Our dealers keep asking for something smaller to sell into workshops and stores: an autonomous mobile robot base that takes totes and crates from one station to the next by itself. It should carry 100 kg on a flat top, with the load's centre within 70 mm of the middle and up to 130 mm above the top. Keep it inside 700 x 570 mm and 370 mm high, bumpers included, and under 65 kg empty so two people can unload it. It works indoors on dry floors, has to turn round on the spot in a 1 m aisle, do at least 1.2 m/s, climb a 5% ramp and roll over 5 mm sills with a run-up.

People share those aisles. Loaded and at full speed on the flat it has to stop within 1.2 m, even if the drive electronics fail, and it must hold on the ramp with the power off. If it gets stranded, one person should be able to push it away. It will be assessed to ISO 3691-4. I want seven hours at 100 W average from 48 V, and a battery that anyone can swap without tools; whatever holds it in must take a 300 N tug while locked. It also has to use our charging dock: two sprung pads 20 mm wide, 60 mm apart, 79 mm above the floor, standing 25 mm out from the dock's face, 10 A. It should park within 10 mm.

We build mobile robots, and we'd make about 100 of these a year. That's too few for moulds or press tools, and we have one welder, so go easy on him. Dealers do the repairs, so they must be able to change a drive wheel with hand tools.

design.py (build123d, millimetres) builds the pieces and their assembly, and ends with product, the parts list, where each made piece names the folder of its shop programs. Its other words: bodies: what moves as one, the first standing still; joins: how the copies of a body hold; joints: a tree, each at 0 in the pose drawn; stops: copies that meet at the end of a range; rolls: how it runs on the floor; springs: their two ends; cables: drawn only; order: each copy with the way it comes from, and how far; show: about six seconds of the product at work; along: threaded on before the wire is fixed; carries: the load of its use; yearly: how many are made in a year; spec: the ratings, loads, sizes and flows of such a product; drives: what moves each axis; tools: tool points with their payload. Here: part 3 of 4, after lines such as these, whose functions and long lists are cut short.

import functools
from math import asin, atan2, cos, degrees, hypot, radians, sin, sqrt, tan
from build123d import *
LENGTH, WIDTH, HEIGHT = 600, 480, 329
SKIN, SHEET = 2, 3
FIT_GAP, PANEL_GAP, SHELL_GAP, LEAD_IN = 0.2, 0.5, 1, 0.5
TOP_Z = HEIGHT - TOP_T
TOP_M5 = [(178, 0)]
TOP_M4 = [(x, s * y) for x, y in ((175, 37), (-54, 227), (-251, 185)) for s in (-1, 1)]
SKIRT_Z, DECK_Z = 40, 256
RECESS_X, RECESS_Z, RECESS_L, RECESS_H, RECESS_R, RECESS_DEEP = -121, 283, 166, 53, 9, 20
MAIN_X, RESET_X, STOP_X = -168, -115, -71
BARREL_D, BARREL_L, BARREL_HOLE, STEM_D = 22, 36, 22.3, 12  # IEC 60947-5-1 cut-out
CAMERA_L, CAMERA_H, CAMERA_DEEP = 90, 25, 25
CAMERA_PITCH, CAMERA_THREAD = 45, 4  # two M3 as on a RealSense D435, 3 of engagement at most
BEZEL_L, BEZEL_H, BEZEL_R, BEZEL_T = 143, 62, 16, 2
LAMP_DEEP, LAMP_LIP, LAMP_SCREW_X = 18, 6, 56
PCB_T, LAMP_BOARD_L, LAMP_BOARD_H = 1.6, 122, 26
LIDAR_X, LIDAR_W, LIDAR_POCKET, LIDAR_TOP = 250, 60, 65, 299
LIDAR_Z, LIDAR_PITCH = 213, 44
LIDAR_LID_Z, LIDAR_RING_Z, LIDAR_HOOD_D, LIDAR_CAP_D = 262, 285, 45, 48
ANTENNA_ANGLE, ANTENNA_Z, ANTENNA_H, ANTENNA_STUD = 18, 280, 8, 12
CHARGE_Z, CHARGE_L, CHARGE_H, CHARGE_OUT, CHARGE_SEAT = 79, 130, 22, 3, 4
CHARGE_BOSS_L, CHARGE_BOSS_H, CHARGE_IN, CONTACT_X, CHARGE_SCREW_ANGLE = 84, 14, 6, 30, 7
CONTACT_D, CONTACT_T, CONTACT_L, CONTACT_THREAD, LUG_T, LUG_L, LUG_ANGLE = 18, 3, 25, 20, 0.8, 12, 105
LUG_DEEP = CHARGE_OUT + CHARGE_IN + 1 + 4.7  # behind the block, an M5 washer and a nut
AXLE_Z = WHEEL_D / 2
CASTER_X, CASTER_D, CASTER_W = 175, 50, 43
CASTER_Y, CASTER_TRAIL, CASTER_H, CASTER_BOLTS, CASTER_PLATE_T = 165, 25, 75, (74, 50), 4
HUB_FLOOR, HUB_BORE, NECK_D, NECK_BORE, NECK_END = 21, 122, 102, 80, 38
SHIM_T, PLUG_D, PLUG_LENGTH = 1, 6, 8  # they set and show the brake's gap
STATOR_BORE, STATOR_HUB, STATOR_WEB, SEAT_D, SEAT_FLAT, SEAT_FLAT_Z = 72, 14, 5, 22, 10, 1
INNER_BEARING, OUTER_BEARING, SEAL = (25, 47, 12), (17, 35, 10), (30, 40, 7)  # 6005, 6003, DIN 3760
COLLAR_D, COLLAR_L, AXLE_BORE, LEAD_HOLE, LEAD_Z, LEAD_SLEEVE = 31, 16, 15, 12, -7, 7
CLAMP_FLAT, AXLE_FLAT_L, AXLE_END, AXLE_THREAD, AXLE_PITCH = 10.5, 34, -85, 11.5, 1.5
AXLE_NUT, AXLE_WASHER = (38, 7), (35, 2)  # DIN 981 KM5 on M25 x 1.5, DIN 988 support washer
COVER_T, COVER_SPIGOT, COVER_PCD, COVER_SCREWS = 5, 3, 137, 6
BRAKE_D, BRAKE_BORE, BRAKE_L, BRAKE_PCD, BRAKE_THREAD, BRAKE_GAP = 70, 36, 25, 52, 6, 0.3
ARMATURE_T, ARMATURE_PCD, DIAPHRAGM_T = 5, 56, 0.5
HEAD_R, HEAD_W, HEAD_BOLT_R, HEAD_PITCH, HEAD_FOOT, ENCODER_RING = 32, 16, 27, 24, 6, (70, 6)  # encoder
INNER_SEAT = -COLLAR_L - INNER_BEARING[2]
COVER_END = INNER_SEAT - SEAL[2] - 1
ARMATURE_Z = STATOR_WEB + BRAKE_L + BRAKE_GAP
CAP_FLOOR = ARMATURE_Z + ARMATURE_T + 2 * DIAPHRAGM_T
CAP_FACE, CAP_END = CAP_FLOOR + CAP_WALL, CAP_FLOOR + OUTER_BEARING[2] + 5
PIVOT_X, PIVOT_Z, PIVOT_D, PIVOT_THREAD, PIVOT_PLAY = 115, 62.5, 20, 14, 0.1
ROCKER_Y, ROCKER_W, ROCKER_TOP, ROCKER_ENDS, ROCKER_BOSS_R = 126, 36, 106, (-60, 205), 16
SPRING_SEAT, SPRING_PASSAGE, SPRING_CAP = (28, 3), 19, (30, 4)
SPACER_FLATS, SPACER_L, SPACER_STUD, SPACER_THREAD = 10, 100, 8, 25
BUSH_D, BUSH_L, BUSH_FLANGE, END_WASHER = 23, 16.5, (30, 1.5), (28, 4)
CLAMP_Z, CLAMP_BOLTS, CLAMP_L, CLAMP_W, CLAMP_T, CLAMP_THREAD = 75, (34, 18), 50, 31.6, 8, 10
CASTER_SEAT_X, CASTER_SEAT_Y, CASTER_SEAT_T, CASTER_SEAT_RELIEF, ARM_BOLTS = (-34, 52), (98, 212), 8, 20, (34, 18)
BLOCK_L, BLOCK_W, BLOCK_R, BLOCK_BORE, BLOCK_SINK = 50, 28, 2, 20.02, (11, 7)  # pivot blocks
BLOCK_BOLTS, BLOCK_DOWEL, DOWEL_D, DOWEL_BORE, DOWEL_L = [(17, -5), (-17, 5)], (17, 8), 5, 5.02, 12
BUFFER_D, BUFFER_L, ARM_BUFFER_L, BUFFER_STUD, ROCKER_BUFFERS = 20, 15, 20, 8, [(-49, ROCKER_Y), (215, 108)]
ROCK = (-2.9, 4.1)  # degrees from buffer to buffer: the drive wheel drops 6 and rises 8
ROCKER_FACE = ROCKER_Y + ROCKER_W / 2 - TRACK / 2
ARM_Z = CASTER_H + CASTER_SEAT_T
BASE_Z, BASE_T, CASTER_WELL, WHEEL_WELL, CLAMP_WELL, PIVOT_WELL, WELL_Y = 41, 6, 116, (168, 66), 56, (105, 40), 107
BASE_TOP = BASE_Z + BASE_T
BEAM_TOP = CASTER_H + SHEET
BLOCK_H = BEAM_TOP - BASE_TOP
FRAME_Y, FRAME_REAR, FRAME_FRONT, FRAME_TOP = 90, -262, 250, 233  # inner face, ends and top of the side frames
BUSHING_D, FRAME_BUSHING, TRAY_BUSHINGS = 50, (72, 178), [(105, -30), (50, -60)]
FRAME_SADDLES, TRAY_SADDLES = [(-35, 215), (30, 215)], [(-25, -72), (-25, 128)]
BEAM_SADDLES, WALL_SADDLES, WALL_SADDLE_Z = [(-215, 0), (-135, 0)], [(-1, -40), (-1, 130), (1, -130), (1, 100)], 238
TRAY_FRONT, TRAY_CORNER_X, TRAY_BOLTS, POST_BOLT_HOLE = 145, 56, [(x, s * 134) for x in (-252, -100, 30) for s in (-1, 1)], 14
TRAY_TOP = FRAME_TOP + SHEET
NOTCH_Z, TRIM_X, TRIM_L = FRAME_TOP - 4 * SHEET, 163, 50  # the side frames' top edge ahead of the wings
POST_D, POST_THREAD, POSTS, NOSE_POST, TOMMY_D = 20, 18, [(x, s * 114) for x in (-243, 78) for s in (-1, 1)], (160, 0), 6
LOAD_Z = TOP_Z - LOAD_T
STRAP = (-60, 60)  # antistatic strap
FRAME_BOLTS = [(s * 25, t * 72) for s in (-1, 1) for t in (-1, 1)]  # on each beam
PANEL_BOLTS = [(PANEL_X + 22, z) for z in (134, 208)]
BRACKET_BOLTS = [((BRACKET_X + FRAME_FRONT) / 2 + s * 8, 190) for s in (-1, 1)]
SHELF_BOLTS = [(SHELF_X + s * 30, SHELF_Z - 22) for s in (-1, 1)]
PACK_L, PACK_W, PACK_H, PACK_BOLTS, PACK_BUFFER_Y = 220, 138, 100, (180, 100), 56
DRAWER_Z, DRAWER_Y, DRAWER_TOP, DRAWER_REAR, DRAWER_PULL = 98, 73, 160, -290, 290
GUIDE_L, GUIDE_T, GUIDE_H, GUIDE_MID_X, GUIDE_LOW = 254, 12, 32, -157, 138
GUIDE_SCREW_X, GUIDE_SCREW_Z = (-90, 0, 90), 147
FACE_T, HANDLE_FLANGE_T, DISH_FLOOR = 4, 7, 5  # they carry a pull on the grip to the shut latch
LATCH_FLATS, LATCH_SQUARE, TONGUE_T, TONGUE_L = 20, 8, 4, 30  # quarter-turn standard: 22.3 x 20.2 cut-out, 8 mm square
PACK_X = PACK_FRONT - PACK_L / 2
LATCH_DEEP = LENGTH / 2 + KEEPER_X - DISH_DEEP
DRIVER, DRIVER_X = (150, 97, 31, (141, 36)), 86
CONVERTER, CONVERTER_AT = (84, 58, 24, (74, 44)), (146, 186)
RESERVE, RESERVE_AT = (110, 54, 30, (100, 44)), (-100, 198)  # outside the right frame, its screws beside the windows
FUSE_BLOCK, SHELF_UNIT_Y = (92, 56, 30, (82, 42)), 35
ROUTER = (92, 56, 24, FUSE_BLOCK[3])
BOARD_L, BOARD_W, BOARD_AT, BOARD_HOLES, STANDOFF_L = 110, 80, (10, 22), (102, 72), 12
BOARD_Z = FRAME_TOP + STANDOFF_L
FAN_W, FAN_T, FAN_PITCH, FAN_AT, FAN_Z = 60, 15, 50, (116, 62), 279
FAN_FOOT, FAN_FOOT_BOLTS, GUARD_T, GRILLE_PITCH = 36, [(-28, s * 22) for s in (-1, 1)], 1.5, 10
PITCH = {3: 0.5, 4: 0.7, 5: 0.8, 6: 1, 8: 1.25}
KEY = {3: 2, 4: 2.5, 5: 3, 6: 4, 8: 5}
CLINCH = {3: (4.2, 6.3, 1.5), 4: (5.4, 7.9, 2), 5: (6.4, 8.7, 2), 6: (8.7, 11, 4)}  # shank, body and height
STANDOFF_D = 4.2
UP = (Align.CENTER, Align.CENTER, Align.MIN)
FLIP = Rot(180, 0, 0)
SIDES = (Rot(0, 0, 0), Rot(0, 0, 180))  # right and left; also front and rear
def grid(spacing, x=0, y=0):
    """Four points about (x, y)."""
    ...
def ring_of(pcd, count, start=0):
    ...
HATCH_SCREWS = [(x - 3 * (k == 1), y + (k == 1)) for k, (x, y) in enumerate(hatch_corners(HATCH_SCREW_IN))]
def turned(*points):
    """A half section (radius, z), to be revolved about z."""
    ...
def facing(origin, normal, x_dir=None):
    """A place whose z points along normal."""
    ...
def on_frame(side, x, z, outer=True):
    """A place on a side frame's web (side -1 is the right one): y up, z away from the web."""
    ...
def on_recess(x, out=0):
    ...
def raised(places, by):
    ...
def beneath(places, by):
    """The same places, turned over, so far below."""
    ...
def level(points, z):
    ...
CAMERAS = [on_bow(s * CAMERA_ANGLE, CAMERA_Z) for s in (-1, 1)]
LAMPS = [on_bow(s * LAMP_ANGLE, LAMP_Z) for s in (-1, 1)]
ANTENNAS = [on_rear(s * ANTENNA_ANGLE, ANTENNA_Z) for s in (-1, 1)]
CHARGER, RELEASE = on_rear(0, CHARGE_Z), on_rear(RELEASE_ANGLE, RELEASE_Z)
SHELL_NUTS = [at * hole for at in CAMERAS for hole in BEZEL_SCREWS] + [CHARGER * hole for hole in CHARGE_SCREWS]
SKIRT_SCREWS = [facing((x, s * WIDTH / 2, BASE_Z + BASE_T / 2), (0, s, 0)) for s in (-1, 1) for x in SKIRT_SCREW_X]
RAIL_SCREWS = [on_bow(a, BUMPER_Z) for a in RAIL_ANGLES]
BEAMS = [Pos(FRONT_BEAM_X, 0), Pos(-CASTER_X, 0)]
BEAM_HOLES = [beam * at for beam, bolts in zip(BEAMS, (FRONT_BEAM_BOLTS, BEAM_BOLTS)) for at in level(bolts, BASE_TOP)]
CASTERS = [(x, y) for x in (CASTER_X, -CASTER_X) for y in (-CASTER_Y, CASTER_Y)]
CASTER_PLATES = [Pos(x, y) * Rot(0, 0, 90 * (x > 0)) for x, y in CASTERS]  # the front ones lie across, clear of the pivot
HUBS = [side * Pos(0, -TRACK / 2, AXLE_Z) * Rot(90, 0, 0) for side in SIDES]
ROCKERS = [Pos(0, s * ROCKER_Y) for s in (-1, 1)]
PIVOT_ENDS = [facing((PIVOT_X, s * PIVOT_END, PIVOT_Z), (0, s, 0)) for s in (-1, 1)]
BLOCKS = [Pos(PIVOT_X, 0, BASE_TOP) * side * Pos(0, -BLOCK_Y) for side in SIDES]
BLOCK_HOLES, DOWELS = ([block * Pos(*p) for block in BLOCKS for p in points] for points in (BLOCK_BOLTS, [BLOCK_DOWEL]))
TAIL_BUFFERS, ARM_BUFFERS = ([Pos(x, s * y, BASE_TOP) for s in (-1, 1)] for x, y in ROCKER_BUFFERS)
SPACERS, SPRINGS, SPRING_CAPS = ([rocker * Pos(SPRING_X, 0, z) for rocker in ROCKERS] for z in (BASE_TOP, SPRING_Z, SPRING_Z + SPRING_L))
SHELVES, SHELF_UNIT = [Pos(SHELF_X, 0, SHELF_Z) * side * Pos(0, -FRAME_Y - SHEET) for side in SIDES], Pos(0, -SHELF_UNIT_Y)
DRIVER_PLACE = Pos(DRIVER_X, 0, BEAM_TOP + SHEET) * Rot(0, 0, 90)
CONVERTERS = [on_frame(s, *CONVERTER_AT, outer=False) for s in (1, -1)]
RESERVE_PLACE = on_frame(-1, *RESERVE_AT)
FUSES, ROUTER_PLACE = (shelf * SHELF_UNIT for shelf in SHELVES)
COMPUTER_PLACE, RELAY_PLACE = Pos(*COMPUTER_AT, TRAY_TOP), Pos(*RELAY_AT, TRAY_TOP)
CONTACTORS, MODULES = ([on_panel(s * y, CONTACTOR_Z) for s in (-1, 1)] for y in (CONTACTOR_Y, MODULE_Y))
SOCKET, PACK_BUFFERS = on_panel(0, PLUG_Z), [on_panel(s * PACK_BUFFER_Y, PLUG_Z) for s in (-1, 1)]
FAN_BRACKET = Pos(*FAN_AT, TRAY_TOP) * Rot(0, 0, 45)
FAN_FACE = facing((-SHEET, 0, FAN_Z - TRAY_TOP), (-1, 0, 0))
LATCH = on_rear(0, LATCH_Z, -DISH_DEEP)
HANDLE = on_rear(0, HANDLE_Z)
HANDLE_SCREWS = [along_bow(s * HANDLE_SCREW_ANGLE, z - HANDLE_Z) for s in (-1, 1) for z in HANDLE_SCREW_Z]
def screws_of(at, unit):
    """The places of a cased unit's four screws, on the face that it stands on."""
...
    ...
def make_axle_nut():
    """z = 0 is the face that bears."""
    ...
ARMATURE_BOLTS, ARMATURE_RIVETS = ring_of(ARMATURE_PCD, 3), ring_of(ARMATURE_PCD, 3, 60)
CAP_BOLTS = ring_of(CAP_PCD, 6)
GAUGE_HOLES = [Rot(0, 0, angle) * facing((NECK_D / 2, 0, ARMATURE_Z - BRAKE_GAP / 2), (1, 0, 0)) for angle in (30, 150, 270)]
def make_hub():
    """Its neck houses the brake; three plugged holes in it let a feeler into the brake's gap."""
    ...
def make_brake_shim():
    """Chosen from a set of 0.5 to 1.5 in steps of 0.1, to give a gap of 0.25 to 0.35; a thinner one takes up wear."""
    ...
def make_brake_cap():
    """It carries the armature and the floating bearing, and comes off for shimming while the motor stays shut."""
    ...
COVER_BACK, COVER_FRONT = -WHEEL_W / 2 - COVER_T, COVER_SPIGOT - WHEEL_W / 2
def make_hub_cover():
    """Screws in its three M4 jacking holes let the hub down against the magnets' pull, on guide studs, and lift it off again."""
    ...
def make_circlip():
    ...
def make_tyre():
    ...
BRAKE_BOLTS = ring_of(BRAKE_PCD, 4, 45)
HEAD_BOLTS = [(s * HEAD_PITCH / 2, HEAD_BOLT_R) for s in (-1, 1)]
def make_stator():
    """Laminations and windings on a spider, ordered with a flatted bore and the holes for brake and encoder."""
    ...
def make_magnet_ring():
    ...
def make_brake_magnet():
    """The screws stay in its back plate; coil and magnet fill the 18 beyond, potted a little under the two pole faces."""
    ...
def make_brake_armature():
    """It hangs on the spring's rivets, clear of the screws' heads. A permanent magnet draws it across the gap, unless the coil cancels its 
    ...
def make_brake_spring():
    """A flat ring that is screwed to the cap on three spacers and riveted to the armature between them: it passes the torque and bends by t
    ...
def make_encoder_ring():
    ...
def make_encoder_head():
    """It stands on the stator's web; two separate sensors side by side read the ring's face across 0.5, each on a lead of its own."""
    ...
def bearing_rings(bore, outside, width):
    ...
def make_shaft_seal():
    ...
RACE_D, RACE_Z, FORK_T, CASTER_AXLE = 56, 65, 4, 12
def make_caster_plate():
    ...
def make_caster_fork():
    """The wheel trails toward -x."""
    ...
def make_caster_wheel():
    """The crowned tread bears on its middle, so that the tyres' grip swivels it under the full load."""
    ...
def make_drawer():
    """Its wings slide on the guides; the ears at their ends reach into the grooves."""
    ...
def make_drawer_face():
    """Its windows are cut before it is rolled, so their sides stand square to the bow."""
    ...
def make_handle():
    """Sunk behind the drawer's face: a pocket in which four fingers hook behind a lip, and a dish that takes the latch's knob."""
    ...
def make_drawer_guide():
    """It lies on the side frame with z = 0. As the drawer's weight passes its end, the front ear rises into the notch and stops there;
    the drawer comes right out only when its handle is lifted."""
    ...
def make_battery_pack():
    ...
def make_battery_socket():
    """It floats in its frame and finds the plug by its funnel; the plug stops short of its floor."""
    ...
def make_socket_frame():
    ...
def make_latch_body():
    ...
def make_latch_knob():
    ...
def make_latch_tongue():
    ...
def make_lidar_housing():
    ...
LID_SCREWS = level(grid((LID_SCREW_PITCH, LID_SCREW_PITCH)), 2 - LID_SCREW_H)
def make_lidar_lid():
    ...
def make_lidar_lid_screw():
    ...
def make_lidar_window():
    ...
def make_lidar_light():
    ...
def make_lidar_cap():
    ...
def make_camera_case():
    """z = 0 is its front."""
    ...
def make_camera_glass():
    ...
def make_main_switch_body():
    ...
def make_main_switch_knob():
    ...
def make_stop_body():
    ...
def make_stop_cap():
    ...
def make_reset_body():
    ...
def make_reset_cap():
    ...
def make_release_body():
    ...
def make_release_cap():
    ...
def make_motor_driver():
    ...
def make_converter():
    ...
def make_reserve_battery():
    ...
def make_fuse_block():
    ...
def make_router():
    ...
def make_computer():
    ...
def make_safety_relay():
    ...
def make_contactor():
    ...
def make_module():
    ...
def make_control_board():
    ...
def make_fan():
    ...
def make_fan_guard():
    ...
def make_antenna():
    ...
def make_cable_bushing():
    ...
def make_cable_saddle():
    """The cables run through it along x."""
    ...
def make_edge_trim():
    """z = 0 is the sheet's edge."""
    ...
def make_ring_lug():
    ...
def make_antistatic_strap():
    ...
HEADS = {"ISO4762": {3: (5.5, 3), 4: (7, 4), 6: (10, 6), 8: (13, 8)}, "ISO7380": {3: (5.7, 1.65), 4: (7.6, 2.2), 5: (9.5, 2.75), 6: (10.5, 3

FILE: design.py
@functools.cache
def make_screw(standard, d, length):
    if standard == "ISO10642":
        top, head = 0, [(d / 2, -0.62 * d), (1.12 * d, 0)]
    else:
        across, top = HEADS[standard][d]
        crown = [(0.45 * across, 0.4 * top), (0.25 * across, top)] if standard == "ISO7380" else [(across / 2, 0.9 * top), (0.45 * across, top)]
        head = [(d / 2, 0), (across / 2, 0), (across / 2, 0.15 * top), *crown]
    with BuildPart() as screw:
        revolve(turned((0, -length), (0.4 * d, -length), (d / 2, 0.1 * d - length), *head, (0, top)), Axis.Z)
        with BuildSketch(Plane.XY.offset(top)):
            RegularPolygon(KEY[d] / 2, 6, major_radius=False)
        extrude(amount=-0.4 * d, mode=Mode.SUBTRACT)
    return screw.part


def make_tapping_screw(d, length):
    with BuildPart() as screw:
        revolve(turned((0, -length), (0.1 * d, -length), (d / 2, 0.8 * d - length), (d / 2, 0), (0.95 * d, 0), (0.95 * d, 0.48 * d), (0.63 * d, 0.83 * d), (0, 0.83 * d)), Axis.Z)
    return screw.part


def make_set_screw(d, length):
    with BuildPart() as screw:
        revolve(turned((0, -length), (0.38 * d, -length), (d / 2, 0.12 * d - length), (d / 2, 0), (0, 0)), Axis.Z)
        with BuildSketch():
            RegularPolygon(d / 4, 6, major_radius=False)
        extrude(amount=-0.4 * d, mode=Mode.SUBTRACT)
    return screw.part


def make_dowel():
    with BuildPart() as dowel:
        Cylinder(DOWEL_D / 2, DOWEL_L, align=UP)
        chamfer(dowel.edges().filter_by(GeomType.CIRCLE), LEAD_IN)
    return dowel.part


def make_nut(d, flats, height):
    with BuildPart() as nut:
        with BuildSketch():
            RegularPolygon(flats / 2, 6, major_radius=False)
            Circle(d / 2, mode=Mode.SUBTRACT)
        extrude(amount=height)
    return nut.part


def make_clinch_nut(d):
    shank, across, height = CLINCH[d]
    with BuildPart() as nut:
        revolve(turned((d / 2, -0.9), (shank / 2, -0.9), (shank / 2, 0), (across / 2, 0), (across / 2, height), (d / 2, height)), Axis.Z)
    return nut.part


# ---------------------------------------------------------------- where the fasteners go

FRONT_CASTER_HOLES, CASTER_HOLES = ([plate * at for plate in pair for at in level(grid(CASTER_BOLTS), BEAM_TOP)] for pair in (CASTER_PLATES[:2], CASTER_PLATES[2:]))
FRAME_HOLES = [beam * at for beam in BEAMS for at in level(FRAME_BOLTS, BEAM_TOP)]
DRAWER_GUIDES = [on_frame(s, GUIDE_MID_X, GUIDE_LOW, outer=False) for s in (-1, 1)]
CONTACTS = [CHARGER * Pos(s * CONTACT_X, 0, CHARGE_OUT) for s in (-1, 1)]
LUGS = [at * Rot(0, 0, s * LUG_ANGLE) for s, at in zip((-1, 1), beneath(CONTACTS, LUG_DEEP))]

BUTTONS = [on_recess(x) for x in (MAIN_X, RESET_X, STOP_X)]
FORKS = [Pos(x, y) * Rot(0, 0, 90 if y < 0 else -90) for x, y in CASTERS]
ROLLERS = [fork * Pos(-CASTER_TRAIL, 0, CASTER_D / 2) * Rot(90, 0, 0) for fork in FORKS]
BOARD = Pos(*BOARD_AT, BOARD_Z)
BUSHES = [rocker * facing((PIVOT_X, s * ROCKER_W / 2, PIVOT_Z), (0, s, 0)) for rocker in ROCKERS for s in (-1, 1)]
LEAD_SLEEVES = [hub * facing((0, s * (COLLAR_D / 2 - LEAD_SLEEVE), LEAD_Z), (0, s, 0)) for hub in HUBS for s in (-1, 1)]
GAUGE_PLUGS = [hub * at for hub in HUBS for at in GAUGE_HOLES]
SADDLES = [  # each with the sheet that it sticks to
    *(("Left frame-1", on_frame(1, *p)) for p in FRAME_SADDLES),
    *(("Upper tray-1", at) for at in level(TRAY_SADDLES, TRAY_TOP)),
    *(("Cross beam-1", at) for at in level(BEAM_SADDLES, BEAM_TOP)),
    *(("Shell wrap-1", facing((x, s * (WIDTH / 2 - SKIN), WALL_SADDLE_Z), (0, -s, 0))) for s, x in WALL_SADDLES)]

MOUNTS = {"Fan bracket": [FAN_BRACKET], "Unit shelf": SHELVES}
NUTS = {d: [(f"{sheet}-{k}", mount * at) for sheet, sizes in CLINCHED.items() for k, mount in enumerate(MOUNTS.get(sheet, [Location()]), 1) for at in sizes.get(d, [])]
        for d in (4, 5, 6)}

# Standard, thread, length and places
SCREWS = {
    "Cover screw": ("ISO7380", 4, 12, [hub * at for hub in HUBS for at in beneath(level(ring_of(COVER_PCD, COVER_SCREWS), COVER_BACK), 0)]),
    "Cap screw": ("ISO10642", 4, 12, [hub * at for hub in HUBS for at in level(CAP_BOLTS, CAP_FACE)]),
    "Armature screw": ("ISO7380", 4, 8, [hub * at for hub in HUBS for at in beneath(level(ARMATURE_BOLTS, ARMATURE_Z + ARMATURE_T), 0)]),
    "Brake screw": ("ISO4762", 4, 10, [hub * at for hub in HUBS for at in beneath(level(BRAKE_BOLTS, 0), 0)]),
    "Encoder screw": ("ISO4762", 3, 10, [hub * at for hub in HUBS for at in beneath(level(HEAD_BOLTS, 0), HEAD_FOOT)]),
    "Clamp screw": ("ISO10642", 5, 16, [rocker * at for rocker in ROCKERS for at in beneath(level(grid(CLAMP_BOLTS), AXLE_Z - CLAMP_FLAT), CLAMP_T)]),
    "Arm bolt": ("ISO4762", 6, 30, [rocker * at for rocker in ROCKERS for at in level(grid(ARM_BOLTS, CASTER_X), ROCKER_TOP)]),
    "Spring screw": ("ISO10642", 6, 30, raised(SPRING_CAPS, SPRING_CAP[1])),
    "Pivot end screw": ("ISO10642", 6, 16, raised(PIVOT_ENDS, END_WASHER[1])),
    "Block bolt": ("ISO4762", 6, 30, raised(BLOCK_HOLES, BLOCK_H - BLOCK_SINK[1])),
    "Front caster bolt": ("ISO7380", 6, 10, beneath(FRONT_CASTER_HOLES, SHEET + CASTER_PLATE_T)),
    "Caster bolt": ("ISO7380", 6, 12, beneath(CASTER_HOLES, SHEET + CASTER_PLATE_T)),
    "Beam bolt": ("ISO4762", 6, 10, raised(BEAM_HOLES, SHEET)),
    "Frame bolt": ("ISO4762", 6, 12, raised(FRAME_HOLES, SHEET)),
    "Panel bolt": ("ISO7380", 5, 10, [on_frame(s, *p) for s in (-1, 1) for p in PANEL_BOLTS]),
    "Bracket bolt": ("ISO7380", 5, 10, [on_frame(s, *p) for s in (-1, 1) for p in BRACKET_BOLTS]),
    "Shelf bolt": ("ISO7380", 5, 10, raised([on_frame(s, *p) for s in (-1, 1) for p in SHELF_BOLTS], SHEET)),
    "Post bolt": ("ISO4762", 8, 16, beneath(level(POSTS, TRAY_TOP), SHEET)),
    "Nose bolt": ("ISO4762", 8, 16, beneath(level([NOSE_POST], BEAM_TOP), SHEET)),
    "Load frame screw": ("ISO10642", 8, 20, level([*POSTS, NOSE_POST], TOP_Z)),
    "Plate screw": ("ISO10642", 4, 12, level(TOP_M4, HEIGHT)),
    "Plate nose screw": ("ISO10642", 5, 12, level(TOP_M5, HEIGHT)),
    "Skirt screw": ("ISO7380", 3, 10, SKIRT_SCREWS),
    "Hatch screw": ("ISO10642", 3, 6, level([(x, s * y) for s in (1, -1) for x, y in HATCH_SCREWS], DECK_Z)),
    "Bezel screw": ("ISO7380", 3, 6, raised(SHELL_NUTS[:-2], BEZEL_T)),
    "Charging block screw": ("ISO7380", 3, 8, raised(SHELL_NUTS[-2:], CHARGE_SEAT)),
    "Camera screw": ("ISO7380", 3, 6, beneath([at * Pos(s * CAMERA_PITCH / 2, 0) for at in CAMERAS for s in (-1, 1)], CAMERA_DEEP + SHEET)),
    "Rail screw": ("ISO7380", 3, 5, beneath([end * at for end in SIDES for at in RAIL_SCREWS], SKIN)),
    "Lidar screw": ("ISO4762", 3, 8, beneath(level(grid((LIDAR_PITCH, LIDAR_PITCH), LIDAR_X), LIDAR_Z), SHEET)),
    "Guide screw": ("ISO10642", 4, 20, [at * Pos(x, GUIDE_SCREW_Z - GUIDE_LOW, GUIDE_T) for at in DRAWER_GUIDES for x in GUIDE_SCREW_X]),
    "Pack screw": ("ISO7380", 5, 10, beneath(level(grid(PACK_BOLTS, PACK_X), DRAWER_Z), 0)),
    "Tongue screw": ("ISO7380", 5, 10, beneath([LATCH], LATCH_DEEP + TONGUE_T)),
    "Socket screw": ("ISO7380", 4, 12, raised(SOCKET_SCREWS, 2 * SHEET)),
    "Panel unit screw": ("ISO7380", 4, 10, raised(PANEL_SCREWS, SHEET)),
    "Frame unit screw": ("ISO7380", 4, 10, raised([p for at in CONVERTERS for p in screws_of(at, CONVERTER)] + screws_of(RESERVE_PLACE, RESERVE), SHEET)),
    "Shelf unit screw": ("ISO7380", 4, 10, raised(screws_of(FUSES, FUSE_BLOCK) + screws_of(ROUTER_PLACE, ROUTER), SHEET)),
    "Driver screw": ("ISO7380", 4, 10, raised(screws_of(DRIVER_PLACE, DRIVER), SHEET)),
    "Tray unit screw": ("ISO7380", 4, 10, raised(TRAY_SCREWS[:-2], SHEET)),
    "Keeper screw": ("ISO7380", 4, 10, raised(TRAY_SCREWS[-2:], SHEET)),
    "Tray bolt": ("ISO7380", 5, 10, level(TRAY_BOLTS, TRAY_TOP)),
    "Fan screw": ("ISO7380", 4, 25, [FAN_BRACKET * FAN_FACE * at for at in level(grid((FAN_PITCH, FAN_PITCH)), FAN_T + GUARD_T)]),
    "Board screw": ("ISO7380", 3, 8, [BOARD * at for at in level(grid(BOARD_HOLES), PCB_T)]),
    "Strap screw": ("ISO7380", 5, 8, beneath(level([STRAP], BASE_Z), 2)),
}


def screws(name):
    standard, d, length, places = SCREWS[name]
    return [at * make_screw(standard, d, length) for at in places]


def placed(piece, places):
    return [at * piece for at in places]


if __name__ == "__main__":
    ring_6005, ring_6003 = bearing_rings(*INNER_BEARING), bearing_rings(*OUTER_BEARING)
    converter, module, panel_nut = make_converter(), make_module(), make_nut(BARREL_D, 27, 4)
    assembly = Compound(children=[
        Pos(0, 0, TOP_Z) * make_top_plate(),  # Top plate-1
        Location() * make_shell_wrap(),  # Shell wrap-1
        *placed(make_skirt_stiffener(), [side * Pos(0, SKIN - WIDTH / 2, BASE_TOP) for side in SIDES]),  # Skirt stiffener
        Pos(0, 0, DECK_Z) * make_vent_wall(),  # Vent wall-1
        Pos(0, 0, DECK_Z - SHEET) * make_deck(),  # Deck-1
        *placed(make_hatch_ledge(), [Pos(0, 0, DECK_Z - 2 * SHEET), Pos(0, 0, DECK_Z - SHEET) * FLIP]),  # Hatch ledge
        Pos(0, 0, DECK_Z - SHEET) * make_right_hatch(),  # Right hatch-1
        Pos(0, 0, DECK_Z - SHEET) * make_left_hatch(),  # Left hatch-1
        on_recess(RECESS_X) * make_button_recess(),  # Button recess-1
        *placed(make_camera_bezel(), CAMERAS),  # Camera bezel
        *placed(make_camera_case(), CAMERAS),  # Camera case
        *placed(make_camera_glass(), CAMERAS),  # Camera glass
        *placed(make_lamp_lens(), LAMPS),  # Lamp lens
        *placed(make_lamp_housing(), LAMPS),  # Lamp housing
        *placed(make_lamp_board(), raised(LAMPS, -LAMP_DEEP - PCB_T)),  # Lamp board
        *placed(make_tapping_screw(2.9, 9.5), beneath([at * Pos(s * LAMP_SCREW_X, 0) for at in LAMPS for s in (-1, 1)], LAMP_DEEP + PCB_T)),  # Lamp screw
        *placed(make_bumper_rail(), SIDES),  # Bumper rail
        *placed(make_safety_edge(), SIDES),  # Safety edge
        *placed(make_clinch_nut(3), beneath(SHELL_NUTS, SKIN)),  # Shell nut
        CHARGER * make_charging_block(),  # Charging block-1
        *placed(make_charging_contact(), CONTACTS),  # Charging contact
        *placed(tube(5.3, 10, 1), beneath(CONTACTS, CHARGE_OUT + CHARGE_IN)),  # Contact washer
        *placed(make_nut(5, 8, 4.7), beneath(CONTACTS, CHARGE_OUT + CHARGE_IN + 1) + beneath(CONTACTS, LUG_DEEP + LUG_T)),  # Contact nut
        *placed(make_ring_lug(), LUGS),  # Ring lug
        *placed(make_antenna(), ANTENNAS),  # Antenna
        *placed(make_nut(ANTENNA_STUD, 15, 3), beneath(ANTENNAS, SKIN + 0.06)),  # Antenna nut
        BUTTONS[0] * make_main_switch_body(),  # Main switch body-1
        BUTTONS[0] * make_main_switch_knob(),  # Main switch knob-1
        BUTTONS[1] * make_reset_body(),  # Reset button body-1
        BUTTONS[1] * make_reset_cap(),  # Reset button cap-1
        BUTTONS[2] * make_stop_body(),  # Stop button body-1
        BUTTONS[2] * make_stop_cap(),  # Stop button cap-1
        RELEASE * make_release_body(),  # Release button body-1
        RELEASE * make_release_cap(),  # Release button cap-1
        *placed(panel_nut, beneath(BUTTONS, SHEET) + beneath([LATCH], DISH_FLOOR) + beneath([RELEASE], SKIN + 0.25)),  # Panel nut
        Pos(LIDAR_X, 0, LIDAR_Z) * make_lidar_housing(),  # Lidar housing-1
        Pos(LIDAR_X, 0, LIDAR_LID_Z) * make_lidar_lid(),  # Lidar lid-1
        *placed(make_lidar_lid_screw(), [Pos(LIDAR_X, 0, LIDAR_LID_Z) * at for at in LID_SCREWS]),  # Lidar lid screw
        Pos(LIDAR_X, 0, LIDAR_LID_Z + 2) * make_lidar_window(),  # Lidar window-1
        Pos(LIDAR_X, 0, LIDAR_RING_Z) * make_lidar_light(),  # Lidar status light-1
        Pos(LIDAR_X, 0, LIDAR_RING_Z + 2) * make_lidar_cap(),  # Lidar cap-1

        Location() * make_base_plate(),  # Base plate-1
        BEAMS[0] * make_front_beam(),  # Front beam-1
        BEAMS[1] * make_cross_beam(),  # Cross beam-1
        *placed(make_clinch_nut(6), CASTER_HOLES),  # Caster nut
        *placed(make_clinch_nut(6), beneath(FRAME_HOLES, SHEET)),  # Frame nut
        Location() * make_right_frame(),  # Right frame-1
        Location() * make_left_frame(),  # Left frame-1
        Location() * make_power_panel(),  # Power panel-1
        Location() * make_lidar_bracket(),  # Lidar bracket-1
        *placed(make_unit_shelf(), SHELVES),  # Unit shelf
        Location() * make_upper_tray(),  # Upper tray-1
        Location() * make_latch_keeper(),  # Latch keeper-1
        FAN_BRACKET * make_fan_bracket(),  # Fan bracket-1
        *placed(make_clinch_nut(4), [at for sheet, at in NUTS[4]]),  # Clinch nut M4
        *placed(make_clinch_nut(5), [at for sheet, at in NUTS[5]]),  # Clinch nut M5
        *placed(make_clinch_nut(6), [at for sheet, at in NUTS[6]]),  # Clinch nut M6
        *placed(make_load_post(), level(POSTS, TRAY_TOP)),  # Load post
        Pos(*NOSE_POST, BEAM_TOP) * make_nose_post(),  # Nose post-1
        Pos(0, 0, LOAD_Z) * make_load_frame(),  # Load frame-1
        *placed(make_caster_plate(), CASTER_PLATES),  # Caster plate
        *placed(make_caster_fork(), FORKS),  # Caster fork
        *placed(make_caster_wheel(), ROLLERS),  # Caster wheel

        *placed(make_rocker(), ROCKERS),  # Rocker
        *placed(make_clamp_plate(), raised(ROCKERS, AXLE_Z - CLAMP_FLAT - CLAMP_T)),  # Clamp plate
        *placed(make_caster_seat(), [Pos(CASTER_X, 0, CASTER_H), Pos(CASTER_X, 0, ARM_Z) * FLIP]),  # Caster seat
        *placed(make_rocker_spring(), SPRINGS),  # Rocker spring
        *placed(make_spring_spacer(), SPACERS),  # Spring spacer
        *placed(make_spring_cap(), SPRING_CAPS),  # Spring cap
        *placed(make_pivot_bush(), BUSHES),  # Pivot bush
        PIVOT_ENDS[0] * FLIP * make_pivot_shaft(),  # Pivot shaft-1
        *placed(make_end_washer(), PIVOT_ENDS),  # End washer
        *placed(make_pivot_block(), BLOCKS),  # Pivot block
        *placed(make_set_screw(5, 5), raised(BLOCKS, PIVOT_Z - BASE_TOP + PIVOT_D / 2 + 5)),  # Set screw
        *placed(make_dowel(), raised(DOWELS, -BASE_T)),  # Dowel
        *placed(make_buffer(BUFFER_L), TAIL_BUFFERS + beneath(PACK_BUFFERS, SHEET)),  # Buffer
        *placed(make_buffer(ARM_BUFFER_L), ARM_BUFFERS),  # Arm buffer
        *placed(make_axle(), HUBS),  # Axle
        *placed(tube(INNER_BEARING[0] + 0.1, *AXLE_WASHER), beneath(HUBS, ROCKER_W - ROCKER_FACE)),  # Axle washer
        *placed(make_axle_nut(), beneath(HUBS, ROCKER_W - ROCKER_FACE + AXLE_WASHER[1])),  # Axle nut
        *placed(tube(LEAD_HOLE - 0.8, LEAD_HOLE - 0.05, LEAD_SLEEVE), LEAD_SLEEVES),  # Lead sleeve
        *placed(tube(INNER_BEARING[0] + 0.02, SEAL[0], INNER_SEAT - ROCKER_FACE), raised(HUBS, ROCKER_FACE)),  # Seal sleeve
        *placed(make_stator(), HUBS),  # Stator
        *placed(make_magnet_ring(), HUBS),  # Magnet ring
        *placed(make_brake_magnet(), raised(HUBS, STATOR_WEB)),  # Brake magnet
        *placed(make_brake_armature(), raised(HUBS, ARMATURE_Z)),  # Brake armature
        *placed(make_brake_spring(), raised(HUBS, ARMATURE_Z + ARMATURE_T)),  # Brake spring
        *placed(make_encoder_head(), HUBS),  # Encoder head
        *placed(make_encoder_ring(), raised(HUBS, COVER_FRONT)),  # Encoder ring
        *placed(ring_6005[0], raised(HUBS, INNER_SEAT)),  # Cover bearing inner ring
        *placed(ring_6005[1], raised(HUBS, INNER_SEAT)),  # Cover bearing outer ring
        *placed(ring_6003[0], raised(HUBS, CAP_FLOOR)),  # Hub bearing inner ring
        *placed(ring_6003[1], raised(HUBS, CAP_FLOOR)),  # Hub bearing outer ring
        *placed(make_circlip(), raised(HUBS, -COLLAR_L)),  # Circlip
        *placed(make_shaft_seal(), raised(HUBS, COVER_END + LEAD_IN)),  # Shaft seal
        *placed(make_hub(), HUBS),  # Hub
        *placed(make_hub_cover(), HUBS),  # Hub cover
        *placed(make_brake_shim(), raised(HUBS, NECK_END)),  # Brake shim
        *placed(make_brake_cap(), HUBS),  # Brake cap
        *placed(make_set_screw(PLUG_D, PLUG_LENGTH), raised(GAUGE_PLUGS, -LEAD_IN)),  # Gauge plug
        *placed(make_tyre(), HUBS),  # Tyre

        Location() * make_drawer(),  # Drawer-1
        Location() * make_drawer_face(),  # Drawer face-1
        *placed(make_drawer_guide(), DRAWER_GUIDES),  # Drawer guide
        Pos(PACK_X, 0, DRAWER_Z + SHEET) * make_battery_pack(),  # Battery pack-1
        SOCKET * make_battery_socket(),  # Battery socket-1
        SOCKET * make_socket_frame(),  # Socket frame-1
        HANDLE * make_handle(),  # Handle-1
        *placed(make_tapping_screw(3.5, 13), [HANDLE * at for at in HANDLE_SCREWS]),  # Handle screw
        LATCH * make_latch_body(),  # Latch body-1
        LATCH * make_latch_knob(),  # Latch knob-1
        LATCH * Pos(0, 0, -LATCH_DEEP) * make_latch_tongue(),  # Latch tongue-1

        DRIVER_PLACE * make_motor_driver(),  # Motor driver-1
        CONVERTERS[0] * converter,  # Converter 24 V-1
        CONVERTERS[1] * converter,  # Converter 12 V-1
        RESERVE_PLACE * make_reserve_battery(),  # Reserve battery-1
        FUSES * make_fuse_block(),  # Fuse block-1
        ROUTER_PLACE * make_router(),  # Router-1
        *placed(make_contactor(), CONTACTORS),  # Contactor
        MODULES[0] * module,  # Charge module-1
        MODULES[1] * module,  # Precharge module-1
        COMPUTER_PLACE * make_computer(),  # Computer-1
        RELAY_PLACE * make_safety_relay(),  # Safety relay-1
        BOARD * make_control_board(),  # Control board-1
        *placed(tube(3, STANDOFF_D, STANDOFF_L), level(grid(BOARD_HOLES, *BOARD_AT), FRAME_TOP)),  # Standoff
        FAN_BRACKET * FAN_FACE * make_fan(),  # Fan-1
        FAN_BRACKET * FAN_FACE * Pos(0, 0, FAN_T) * make_fan_guard(),  # Fan guard-1
        *placed(make_cable_bushing(), [on_frame(s, *FRAME_BUSHING) for s in (-1, 1)] + level(TRAY_BUSHINGS, TRAY_TOP)),  # Cable bushing
        *placed(make_cable_saddle(), [at for sheet, at in SADDLES]),  # Cable saddle
        *placed(make_edge_trim(), [Pos(TRIM_X, s * (FRAME_Y + SHEET / 2), NOTCH_Z) for s in (-1, 1)]),  # Edge trim
        Pos(*STRAP) * make_antistatic_strap(),  # Antistatic strap-1

        *screws("Cover screw"),  # Cover screw
        *screws("Cap screw"),  # Cap screw
        *screws("Armature screw"),  # Armature screw
        *screws("Brake screw"),  # Brake screw
        *screws("Encoder screw"),  # Encoder screw
        *screws("Clamp screw"),  # Clamp screw
        *screws("Arm bolt"),  # Arm bolt
        *screws("Spring screw"),  # Spring screw
        *screws("Pivot end screw"),  # Pivot end screw
        *screws("Block bolt"),  # Block bolt

        *screws("Front caster bolt"),  # Front caster bolt
        *screws("Caster bolt"),  # Caster bolt
        *screws("Beam bolt"),  # Beam bolt
        *screws("Frame bolt"),  # Frame bolt
        *screws("Panel bolt"),  # Panel bolt
        *screws("Bracket bolt"),  # Bracket bolt
        *screws("Shelf bolt"),  # Shelf bolt
        *screws("Tray bolt"),  # Tray bolt
        *screws("Keeper screw"),  # Keeper screw
        *screws("Post bolt"),  # Post bolt
        *screws("Nose bolt"),  # Nose bolt
        *screws("Load frame screw"),  # Load frame screw
        *screws("Plate screw"),  # Plate screw
        *screws("Plate nose screw"),  # Plate nose screw
        *screws("Skirt screw"),  # Skirt screw
        *screws("Hatch screw"),  # Hatch screw
        *screws("Bezel screw"),  # Bezel screw
        *screws("Charging block screw"),  # Charging block screw
        *screws("Camera screw"),  # Camera screw
        *screws("Rail screw"),  # Rail screw
        *screws("Lidar screw"),  # Lidar screw
        *screws("Guide screw"),  # Guide screw
        *screws("Pack screw"),  # Pack screw
        *screws("Tongue screw"),  # Tongue screw
        *screws("Socket screw"),  # Socket screw
        *screws("Panel unit screw"),  # Panel unit screw
        *screws("Frame unit screw"),  # Frame unit screw
        *screws("Shelf unit screw"),  # Shelf unit screw
        *screws("Driver screw"),  # Driver screw
        *screws("Tray unit screw"),  # Tray unit screw
        *screws("Fan screw"),  # Fan screw
        *screws("Board screw"),  # Board screw
        *screws("Strap screw"),  # Strap screw
    ])

# ---------------------------------------------------------------- product

WHITE, GREY, BLACK = "#ececee paint", "#808080 paint", "#2c2d30 paint"
ALUMINIUM, SHEET_ALUMINIUM, STEEL = "aluminium 6061-T6", "aluminium 5052-H32", "mild steel S235"
X, Y, Z = Vector(1, 0, 0), Vector(0, 1, 0), Vector(0, 0, 1)


def made(name, material, finish, **more):
    return {name: {"folder": name.lower().replace(" ", "_"), "material": material, "finish": finish, **more}}


def bought(name, material, finish, grams, *threads):
    return {"bought": name, "material": material, "finish": finish, "grams": grams, **({"threads": list(threads)} if threads else {})}


def thread(d, start, end, at=(0, 0), pitch=None, male=False):
    x, y = tuple(at)[:2]
    return {"male": male, "d": d, "pitch": pitch or PITCH[d], "from": [x, y, start], "to": [x, y, end]}


def copies(name, *numbers):
    """Name-1, Name-2 and so on; all copies of a screw, if no numbers are given."""
    return [f"{name}-{k}" for k in numbers or range(1, len(SCREWS[name][3]) + 1)]


def share(name, k, count):
    """The k-th set of count copies, from 1."""
    return copies(name, *range(count * (k - 1) + 1, count * k + 1))


def normal(at):
    return Plane(at).z_dir


def put(names, way, travel):
    return {"put": [names] if isinstance(names, str) else names, "from": way, "travel": travel}


def driven(name, k=None, count=None):
    """The steps that drive these screws (or the k-th set of them), one for each direction."""
    ways = {}
    for copy in share(name, k, count) if k else copies(name):
        way = normal(SCREWS[name][3][int(copy.rpartition("-")[2]) - 1])
        ways.setdefault(tuple(round(v, 5) + 0 for v in way), []).append(copy)
    return [put(names, way, SCREWS[name][2] + 2) for way, names in ways.items()]


def clinched(copy):
    """The steps that press this sheet's nuts in, one for each direction."""
    ways = {}
    for d in NUTS:
        for k, (owner, at) in enumerate(NUTS[d], 1):
            if owner == copy:
                ways.setdefault(tuple(round(v, 5) + 0 for v in normal(at)), []).append(f"Clinch nut M{d}-{k}")
    return [{"put": [copy]}, *(put(names, way, 10) for way, names in ways.items())]


BARREL = thread(BARREL_D, 0, -20, pitch=1, male=True)
MOTOR = "frameless outer-rotor brushless motor 48 V 200 W, 27 slots, 30 poles, 8 N m rated, 20 N m peak"
BRAKE = "permanent-magnet power-off brake 70 x 31, 24 V 12 W, 9 N m holding and 8 N m stopping, gap 0.2 to 0.5, armature on a diaphragm spring"
ENCODER = "magnetic safety ring encoder 5 V, SIL 2, two separate sensors and leads: 1024 lines with Hall tracks, and monitored sine and cosine"
CASTER = "low-build swivel castor 50 x 43, crowned polyurethane tread 92 Shore A, 150 kg"
LIDAR = "2D safety lidar 270 degrees, 24 V 4 W, Ethernet, 80 ms, two safe outputs, eight field sets to 3 m chosen by three safe input pairs"
CAMERA = "stereo depth camera 90 x 25 x 25, USB 3, 5 V 2 W"
MAIN_SWITCH = "push-pull main switch 22 mm, 2 poles, 60 V DC 1 A, latching"
RESET = "lit push button switch 22 mm, 24 V 1 A, spring return"
STOP = "emergency stop switch 22 mm, 40 mm mushroom, 2 NC, 24 V 3 A, latching"
RELEASE_BUTTON = "flush push button switch 22 mm, 3 poles, 24 V 1 A, spring return"
QUARTER_TURN = f"quarter-turn latch with wing knob and detent, grip {LATCH_DEEP:g}"
BLIND_MATE = "blind-mate battery socket 60 V 50 A with data pins, floating 1.5 in its frame"

PIECES = {
    **made("Top plate", ALUMINIUM, GREY),
    **made("Shell wrap", SHEET_ALUMINIUM, WHITE),
    **made("Skirt stiffener", SHEET_ALUMINIUM, WHITE),
    **made("Vent wall", SHEET_ALUMINIUM, WHITE),
    **made("Deck", SHEET_ALUMINIUM, WHITE),
    **made("Hatch ledge", SHEET_ALUMINIUM, WHITE),
    **made("Right hatch", SHEET_ALUMINIUM, WHITE),
    **made("Left hatch", SHEET_ALUMINIUM, WHITE),
    **made("Button recess", ALUMINIUM, WHITE),
    **made("Camera bezel", "PA12", "#55565a plastic"),
    **made("Lamp lens", "resin", "#dedcb4 plastic"),
    **made("Lamp housing", "PA12", "white plastic"),
    **made("Lamp board", "FR4", "white plastic"),
    **made("Bumper rail", SHEET_ALUMINIUM, "black anodised aluminium"),
    **made("Charging block", "PA12", "black plastic"),
    **made("Charging contact", "brass C360", "nickel"),
    **made("Base plate", STEEL, BLACK),
    **made("Front beam", STEEL, BLACK),
    **made("Cross beam", STEEL, BLACK),
    **made("Right frame", STEEL, BLACK),
    **made("Left frame", STEEL, BLACK),
    **made("Power panel", STEEL, BLACK),
    **made("Lidar bracket", SHEET_ALUMINIUM, "aluminium"),
    **made("Unit shelf", SHEET_ALUMINIUM, "aluminium"),
    **made("Upper tray", SHEET_ALUMINIUM, "aluminium"),
    **made("Latch keeper", STEEL, "zinc steel"),
    **made("Fan bracket", SHEET_ALUMINIUM, "aluminium"),
    **made("Load post", ALUMINIUM, "aluminium"),
    **made("Nose post", ALUMINIUM, "aluminium"),
    **made("Load frame", ALUMINIUM, "aluminium"),
    **made("Rocker", ALUMINIUM, "aluminium"),
    **made("Clamp plate", "structural steel S355", "zinc steel"),
    **made("Caster seat", STEEL, "zinc steel"),
    **made("Rocker spring", "spring steel", "blackened steel"),
    **made("Spring cap", "free-cutting steel 11SMnPb30", "zinc steel"),
    **made("Pivot shaft", "hardened shaft steel", "steel"),
    **made("Pivot block", ALUMINIUM, "aluminium"),
    **made("Axle", "alloy steel 42CrMo4", "blackened steel"),
    **made("Hub", ALUMINIUM, "aluminium"),
    **made("Hub cover", ALUMINIUM, "aluminium"),
    **made("Brake cap", ALUMINIUM, "aluminium"),
    **made("Brake shim", "stainless steel 304", "stainless steel"),
    **made("Drawer", SHEET_ALUMINIUM, WHITE),
    **made("Drawer face", SHEET_ALUMINIUM, WHITE),
    **made("Handle", "PA12", "black plastic"),
    **made("Drawer guide", "acetal (POM)", "white plastic"),
    **made("Control board", "FR4", "green plastic"),
    "Camera case": bought(CAMERA, "aluminium", "#dfe2ea paint", 66, *(thread(3, -CAMERA_DEEP, CAMERA_THREAD - CAMERA_DEEP, (s * CAMERA_PITCH / 2, 0)) for s in (-1, 1))),
    "Camera glass": bought(CAMERA, "glass", "#38383c plastic", 6),
    "Safety edge": bought("pressure-sensitive safety edge switch 15 x 18, 24 V, 8k2 end resistor", "rubber EPDM", "#4a4a4a rubber", 90),
    "Antenna": bought("puck antenna 2.4 and 5 GHz, M12 stud", "ABS", "black plastic", 35, thread(ANTENNA_STUD, 0, -12, pitch=1, male=True)),
    "Antenna nut": bought("panel nut M12 x 1", "brass", "nickel", 2, thread(ANTENNA_STUD, 0, 3, pitch=1)),
    "Panel nut": bought("panel nut M22 x 1", "brass", "nickel", 8, thread(BARREL_D, 0, 4, pitch=1)),
    "Main switch body": bought(MAIN_SWITCH, "zinc", "#b4b4b8 paint", 80, BARREL),
    "Main switch knob": bought(MAIN_SWITCH, "PA6", "#303030 plastic", 10),
    "Reset button body": bought(RESET, "stainless steel", "#c4c4c8 paint", 35, BARREL),
    "Reset button cap": bought(RESET, "PC", "#3030e8 plastic", 4),
    "Stop button body": bought(STOP, "PA6", "#c4b850 plastic", 35, BARREL),
    "Stop button cap": bought(STOP, "PA6", "#e8524c plastic", 15),
    "Release button body": bought(RELEASE_BUTTON, "stainless steel", "stainless steel", 35, BARREL),
    "Release button cap": bought(RELEASE_BUTTON, "PC", "black plastic", 3),
    "Lidar housing": bought(LIDAR, "aluminium", "#8c8c90 paint", 170, *(thread(3, 0, 8, p) for p in grid((LIDAR_PITCH, LIDAR_PITCH)))),
    "Lidar lid": bought(LIDAR, "aluminium", "#4a7cb8 paint", 18),
    "Lidar lid screw": bought(LIDAR, "steel", "blackened steel", 0.1),
    "Lidar window": bought(LIDAR, "PC", "#2c2c30 plastic", 35),
    "Lidar status light": bought(LIDAR, "PC", "#5a94d8 plastic", 3),
    "Lidar cap": bought(LIDAR, "PC", "#48484c plastic", 20),
    "Caster plate": bought(CASTER, "steel", "zinc steel", 280),
    "Caster fork": bought(CASTER, "steel", "blackened steel", 240),
    "Caster wheel": bought(CASTER, "TPU", "#505052 plastic", 180),
    "Pivot bush": bought("flanged polymer plain bush 20 x 23 x 16.5", "acetal (POM)", "dark grey plastic", 3),
    "End washer": bought("countersunk shaft end washer 28 x 4 for M6", "steel", "blackened steel", 17),
    "Buffer": bought("polyurethane buffer 20 x 15 on an M6 stud", "TPU", "#d8a020 plastic", 10, thread(6, 0, -BUFFER_STUD, male=True)),
    "Arm buffer": bought("polyurethane buffer 20 x 20 on an M6 stud", "TPU", "#d8a020 plastic", 12, thread(6, 0, -BUFFER_STUD, male=True)),
    "Spring spacer": bought("hexagon spacer M6 x 100, male and female", "steel", "zinc steel", 64,
                            thread(6, 0, -SPACER_STUD, male=True), thread(6, SPACER_L, SPACER_L - SPACER_THREAD)),
    "Axle nut": bought("slotted lock nut DIN 981 KM5, M25 x 1.5", "steel", "blackened steel", 28, thread(INNER_BEARING[0], 0, AXLE_NUT[1], pitch=AXLE_PITCH)),
    "Axle washer": bought("hardened support washer DIN 988 S 25 x 35 x 2", "steel", "blackened steel", 7),
    "Stator": bought(MOTOR, "electrical steel", "copper", 1350, *(thread(3, 0, STATOR_WEB, p) for p in HEAD_BOLTS)),
    "Magnet ring": bought(MOTOR, "steel", "nickel", 430),
    "Brake magnet": bought(BRAKE, "steel", "zinc steel", 500, *(thread(4, 0, BRAKE_THREAD, p) for p in BRAKE_BOLTS)),
    "Brake armature": bought(BRAKE, "steel", "blackened steel", 100),
    "Brake spring": {**bought(BRAKE, "spring steel", "blackened steel", 11), "flexible": True},
    "Encoder head": bought(ENCODER, "PA6", "black plastic", 8),
    "Encoder ring": bought(ENCODER, "stainless steel", "dark grey plastic", 45),
    "Cover bearing inner ring": {"bought": "BEARING 6005"},
    "Cover bearing outer ring": {"bought": "BEARING 6005"},
    "Hub bearing inner ring": {"bought": "BEARING 6003"},
    "Hub bearing outer ring": {"bought": "BEARING 6003"},
    "Circlip": {**bought("internal circlip DIN 472 47 x 1.75", "spring steel", "blackened steel", 7), "flexible": True},
    "Seal sleeve": bought("hardened and ground spacer sleeve 25 x 30 x 10", "bearing steel 100Cr6", "steel", 17),
    "Shaft seal": bought("radial shaft seal DIN 3760 30 x 40 x 7", "rubber NBR", "black rubber", 6),
    "Tyre": bought("solid tyre 170 x 45 for bonding on a 146 rim, 180 kg", "rubber NR", "#38383a rubber", 420),
    "Battery pack": bought("lithium battery pack 48 V 22 Ah, 13S4P 21700 of 5.5 Ah, with protection board, thermistor and an output switch with enable input", "aluminium", "#24467c paint", 6100,
                           *(thread(5, 0, 10, p) for p in grid(PACK_BOLTS))),
    "Battery socket": bought(BLIND_MATE, "PA6-GF30 V0", "black plastic", 45),
    "Socket frame": bought(BLIND_MATE, "PA6-GF30 V0", "black plastic", 13),
    "Latch body": bought(QUARTER_TURN, "zinc", "chrome", 35, thread(BARREL_D, 0, 1 - LATCH_DEEP, pitch=1, male=True)),
    "Latch knob": bought(QUARTER_TURN, "zinc", "black paint", 35, thread(5, 0.2 - LATCH_DEEP - TONGUE_T, 10 - LATCH_DEEP)),
    "Latch tongue": bought(f"cam for quarter-turn latch, {TONGUE_L} long", "steel", "zinc steel", 21),
    "Motor driver": bought("two-axis brushless servo driver 48 V, 15 A rated and 30 A peak an axis, CAN, two-channel safe torque off, two brake outputs, encoder outputs", "aluminium", "black paint", 450),
    "Converter 24 V": bought("DC-DC converter 48 V to 24 V 100 W", "aluminium", "aluminium", 220),
    "Converter 12 V": bought("DC-DC converter 48 V to 12 V 100 W", "aluminium", "aluminium", 220),
    "Reserve battery": bought("lithium reserve battery 24 V 0.5 Ah, 1 A, with protection board and its own charger fed by 24 V", "aluminium", "#24467c paint", 250),
    "Fuse block": bought("fuse block 58 V with minus bar: main fuse 30 A, drives 25 A, charging 15 A, converters 5 A", "PBT-GF30 V0", "dark grey plastic", 200),
    "Router": bought("industrial Wi-Fi router 12 V 5 W", "aluminium", "#506070 paint", 160),
    "Contactor": bought("DC contactor 60 V 50 A with mirror contact, coil 24 V 3 W with suppressor", "PBT-GF30 V0", "black plastic", 130),
    "Precharge module": bought("precharge module 60 V: relay, 22 ohm 50 W resistor and link voltage switch, coil 24 V 1 W", "aluminium", "aluminium", 70),
    "Charge module": bought("charge module 60 V 15 A, fed by the dock: ideal diode, normally open output relay on an enable loop, isolated dock output", "aluminium", "aluminium", 60),
    "Computer": bought("embedded computer 12 V 25 W in a finned case", "aluminium", "dark grey paint", 1100),
    "Safety relay": bought("programmable two-channel safety relay 24 V 5 W, PL d, 20 ms: edge and lidar inputs, two sine-cosine encoder inputs with their own 5 V, "
                           "safe speed, direction and stop-ramp monitors, field-set outputs, feedback loop, through terminals for a reserve battery", "PA6 V0", "dark grey plastic", 300),
    "Fan": bought("fan 60 x 15, 24 V 1.5 W", "PBT-GF30", "black plastic", 40),
    "Fan guard": bought("wire finger guard, 60 mm", "steel", "chrome", 9),
    "Cable bushing": bought("snap bushing for a 50 mm hole", "PA6", "black plastic", 4),
    "Cable saddle": bought("self-adhesive cable saddle 16 x 13", "PA6", "white plastic", 1),
    "Edge trim": bought("self-adhesive edge trim for 3 mm sheet", "PVC", "black plastic", 2),
    "Ring lug": bought("crimp ring terminal M5 for 4 mm2", "copper", "nickel", 1.5),
    "Lead sleeve": bought("cable grommet sleeve for a 12 mm hole", "PA6", "black plastic", 0.1),
    "Antistatic strap": bought("conductive antistatic strap 20 x 2", "rubber EPDM", "black rubber", 6),
    "Lamp screw": {"bought": "TAPPING 2.9x9.5"},
    "Handle screw": {"bought": "TAPPING 3.5x13"},
    "Set screw": {"bought": "ISO4026 M5x5"},
    "Gauge plug": {"bought": f"ISO4026 M{PLUG_D}x{PLUG_LENGTH}"},
    "Dowel": {"bought": f"ISO2338 {DOWEL_D}x{DOWEL_L}"},
    "Shell nut": {"bought": "CLINCH M3"},
    "Caster nut": {"bought": "CLINCH M6"},
    "Frame nut": {"bought": "CLINCH M6"},
    "Clinch nut M4": {"bought": "CLINCH M4"},
    "Clinch nut M5": {"bought": "CLINCH M5"},
    "Clinch nut M6": {"bought": "CLINCH M6"},
    "Standoff": {"bought": f"STANDOFF M3x{STANDOFF_L}"},
    "Contact washer": {"bought": "ISO7089 M5"},
    "Contact nut": {"bought": "ISO4032 M5"},
    **{name: {"bought": f"{standard} M{d}x{length}"} for name, (standard, d, length, places) in SCREWS.items()},
}
for name in ("Skirt screw", "Hatch screw"):
    PIECES[name]["finish"] = "stainless steel"
for name in ("Bezel screw", "Plate screw", "Plate nose screw"):
    PIECES[name]["finish"] = "#606064 paint"

DRIVES = ((1, "right"), (2, "left"))
CORNERS = ((1, "front right"), (2, "front left"), (3, "rear right"), (4, "rear left"))

BODIES = {"chassis": ["Base plate-1"]}
for k, side in DRIVES:
    BODIES[f"{side} rocker"] = [
        *(f"{name}-{k}" for name in ("Rocker", "Caster seat", "Caster plate", "Clamp plate", "Axle", "Axle washer", "Axle nut", "Seal sleeve", "Stator",
                                     "Brake magnet", "Encoder head", "Cover bearing inner ring", "Hub bearing inner ring")),
        *(copy for name in ("Pivot bush", "Lead sleeve", "Encoder screw") for copy in share(name, k, 2)),
        *(copy for name in ("Arm bolt", "Front caster bolt", "Clamp screw", "Brake screw") for copy in share(name, k, 4))]
    BODIES[f"{side} wheel"] = [
        *(f"{name}-{k}" for name in ("Hub", "Hub cover", "Brake cap", "Brake shim", "Tyre", "Magnet ring", "Brake spring", "Encoder ring", "Shaft seal", "Circlip",
                                     "Cover bearing outer ring", "Hub bearing outer ring")),
        *share("Cover screw", k, COVER_SCREWS), *share("Cap screw", k, 6), *share("Armature screw", k, 3), *share("Gauge plug", k, 3)]
    BODIES[f"{side} armature"] = [f"Brake armature-{k}"]
for k, corner in CORNERS:
    BODIES[f"{corner} fork"] = [f"Caster fork-{k}"]
    BODIES[f"{corner} roller"] = [f"Caster wheel-{k}"]
BODIES["drawer"] = ["Drawer-1", "Drawer face-1", "Battery pack-1", "Handle-1", "Latch body-1", "Panel nut-4", *copies("Pack screw"), *share("Handle screw", 1, 4)]
BODIES["latch"] = ["Latch knob-1", "Latch tongue-1", "Tongue screw-1"]
BODIES["main knob"], BODIES["reset cap"], BODIES["stop cap"] = ["Main switch knob-1"], ["Reset button cap-1"], ["Stop button cap-1"]
BODIES["release cap"] = ["Release button cap-1"]

# Each screw and nut of the wheels, suspension, casters, posts and latch takes medium thread locker, which also seals the gauge plugs,
# and the wheels' outer rings take retaining compound; neither stands as a join
JOINS = [
    # The shell and the drawer are TIG-welded from inside; the wrap's seam is ground flush.
    ["Deck-1", "Shell wrap-1", "weld"], ["Vent wall-1", "Shell wrap-1", "weld"], ["Vent wall-1", "Deck-1", "weld"], ["Button recess-1", "Shell wrap-1", "weld"],
    ["Skirt stiffener-1", "Shell wrap-1", "weld"], ["Skirt stiffener-2", "Shell wrap-1", "weld"], ["Drawer face-1", "Drawer-1", "weld"],
    *([f"Clinch nut M{d}-{k}", sheet, "press"] for d in NUTS for k, (sheet, at) in enumerate(NUTS[d], 1)),
    *([nut, "Shell wrap-1", "press"] for nut in share("Shell nut", 1, len(SHELL_NUTS))),
    *([standoff, "Upper tray-1", "press"] for standoff in share("Standoff", 1, 4)),
    *([f"Cable bushing-{k}", sheet, "snap"] for k, sheet in enumerate(("Right frame-1", "Left frame-1", "Upper tray-1", "Upper tray-1"), 1)),
    *([f"Cable saddle-{k}", sheet, "glue"] for k, (sheet, at) in enumerate(SADDLES, 1)),
    ["Edge trim-1", "Right frame-1", "glue"], ["Edge trim-2", "Left frame-1", "glue"],
    *([nut, "Cross beam-1", "press"] for nut in share("Caster nut", 1, 8) + share("Frame nut", 2, 4)),
    *([nut, "Front beam-1", "press"] for nut in share("Frame nut", 1, 4)),
]
for k in (1, 2):
    JOINS += [[bush, f"Rocker-{k}", "press"] for bush in share("Pivot bush", k, 2)]
    JOINS += [[sleeve, f"Axle-{k}", "glue"] for sleeve in share("Lead sleeve", k, 2)]
    JOINS += [[f"{a}-{k}", b if b.endswith("-1") else f"{b}-{k}", how] for a, b, how in (
        ("Hatch ledge", "Deck-1", "weld"), ("Lamp housing", "Shell wrap-1", "glue"), ("Lamp lens", "Lamp housing", "glue"), ("Safety edge", "Bumper rail", "glue"),
        ("Dowel", "Base plate-1", "press"), ("Stator", "Axle", "press"),
        ("Cover bearing outer ring", "Hub cover", "press"), ("Hub bearing outer ring", "Brake cap", "press"), ("Shaft seal", "Hub cover", "press"),
        ("Magnet ring", "Hub", "glue"), ("Encoder ring", "Hub cover", "glue"), ("Tyre", "Hub", "glue"))]

JOINTS, STOPS = [], []
for k, side in DRIVES:
    JOINTS += [
        {"name": f"{side} suspension", "type": "hinge", "on": "chassis", "moves": f"{side} rocker",
         "at": (ROCKERS[k - 1] * Pos(PIVOT_X, 0, PIVOT_Z)).position, "axis": Y, "range": ROCK, "holds_by": "load"},
        {"name": f"{side} drive", "type": "hinge", "on": f"{side} rocker", "moves": f"{side} wheel", "at": HUBS[k - 1].position, "axis": Y},
        {"name": f"{side} brake", "type": "slide", "on": f"{side} wheel", "moves": f"{side} armature",
         "at": (HUBS[k - 1] * Pos(0, 0, ARMATURE_Z)).position, "axis": -normal(HUBS[k - 1]), "range": [0, BRAKE_GAP]}]
    STOPS += [
        {"joint": f"{side} suspension", "at": ROCK[0], "between": [f"Rocker-{k}", f"Buffer-{k}"]},
        {"joint": f"{side} suspension", "at": ROCK[1], "between": [f"Caster seat-{k}", f"Arm buffer-{k}"]},
        {"joint": f"{side} brake", "at": BRAKE_GAP, "between": [f"Brake armature-{k}", f"Brake magnet-{k}"]}]
for k, corner in CORNERS:
    JOINTS += [
        {"name": f"{corner} swivel", "type": "hinge", "on": f"{DRIVES[k - 1][1]} rocker" if k <= 2 else "chassis", "moves": f"{corner} fork",
         "at": [*CASTERS[k - 1], RACE_Z], "axis": Z},
        {"name": f"{corner} caster", "type": "hinge", "on": f"{corner} fork", "moves": f"{corner} roller", "at": ROLLERS[k - 1].position, "axis": -normal(ROLLERS[k - 1])}]
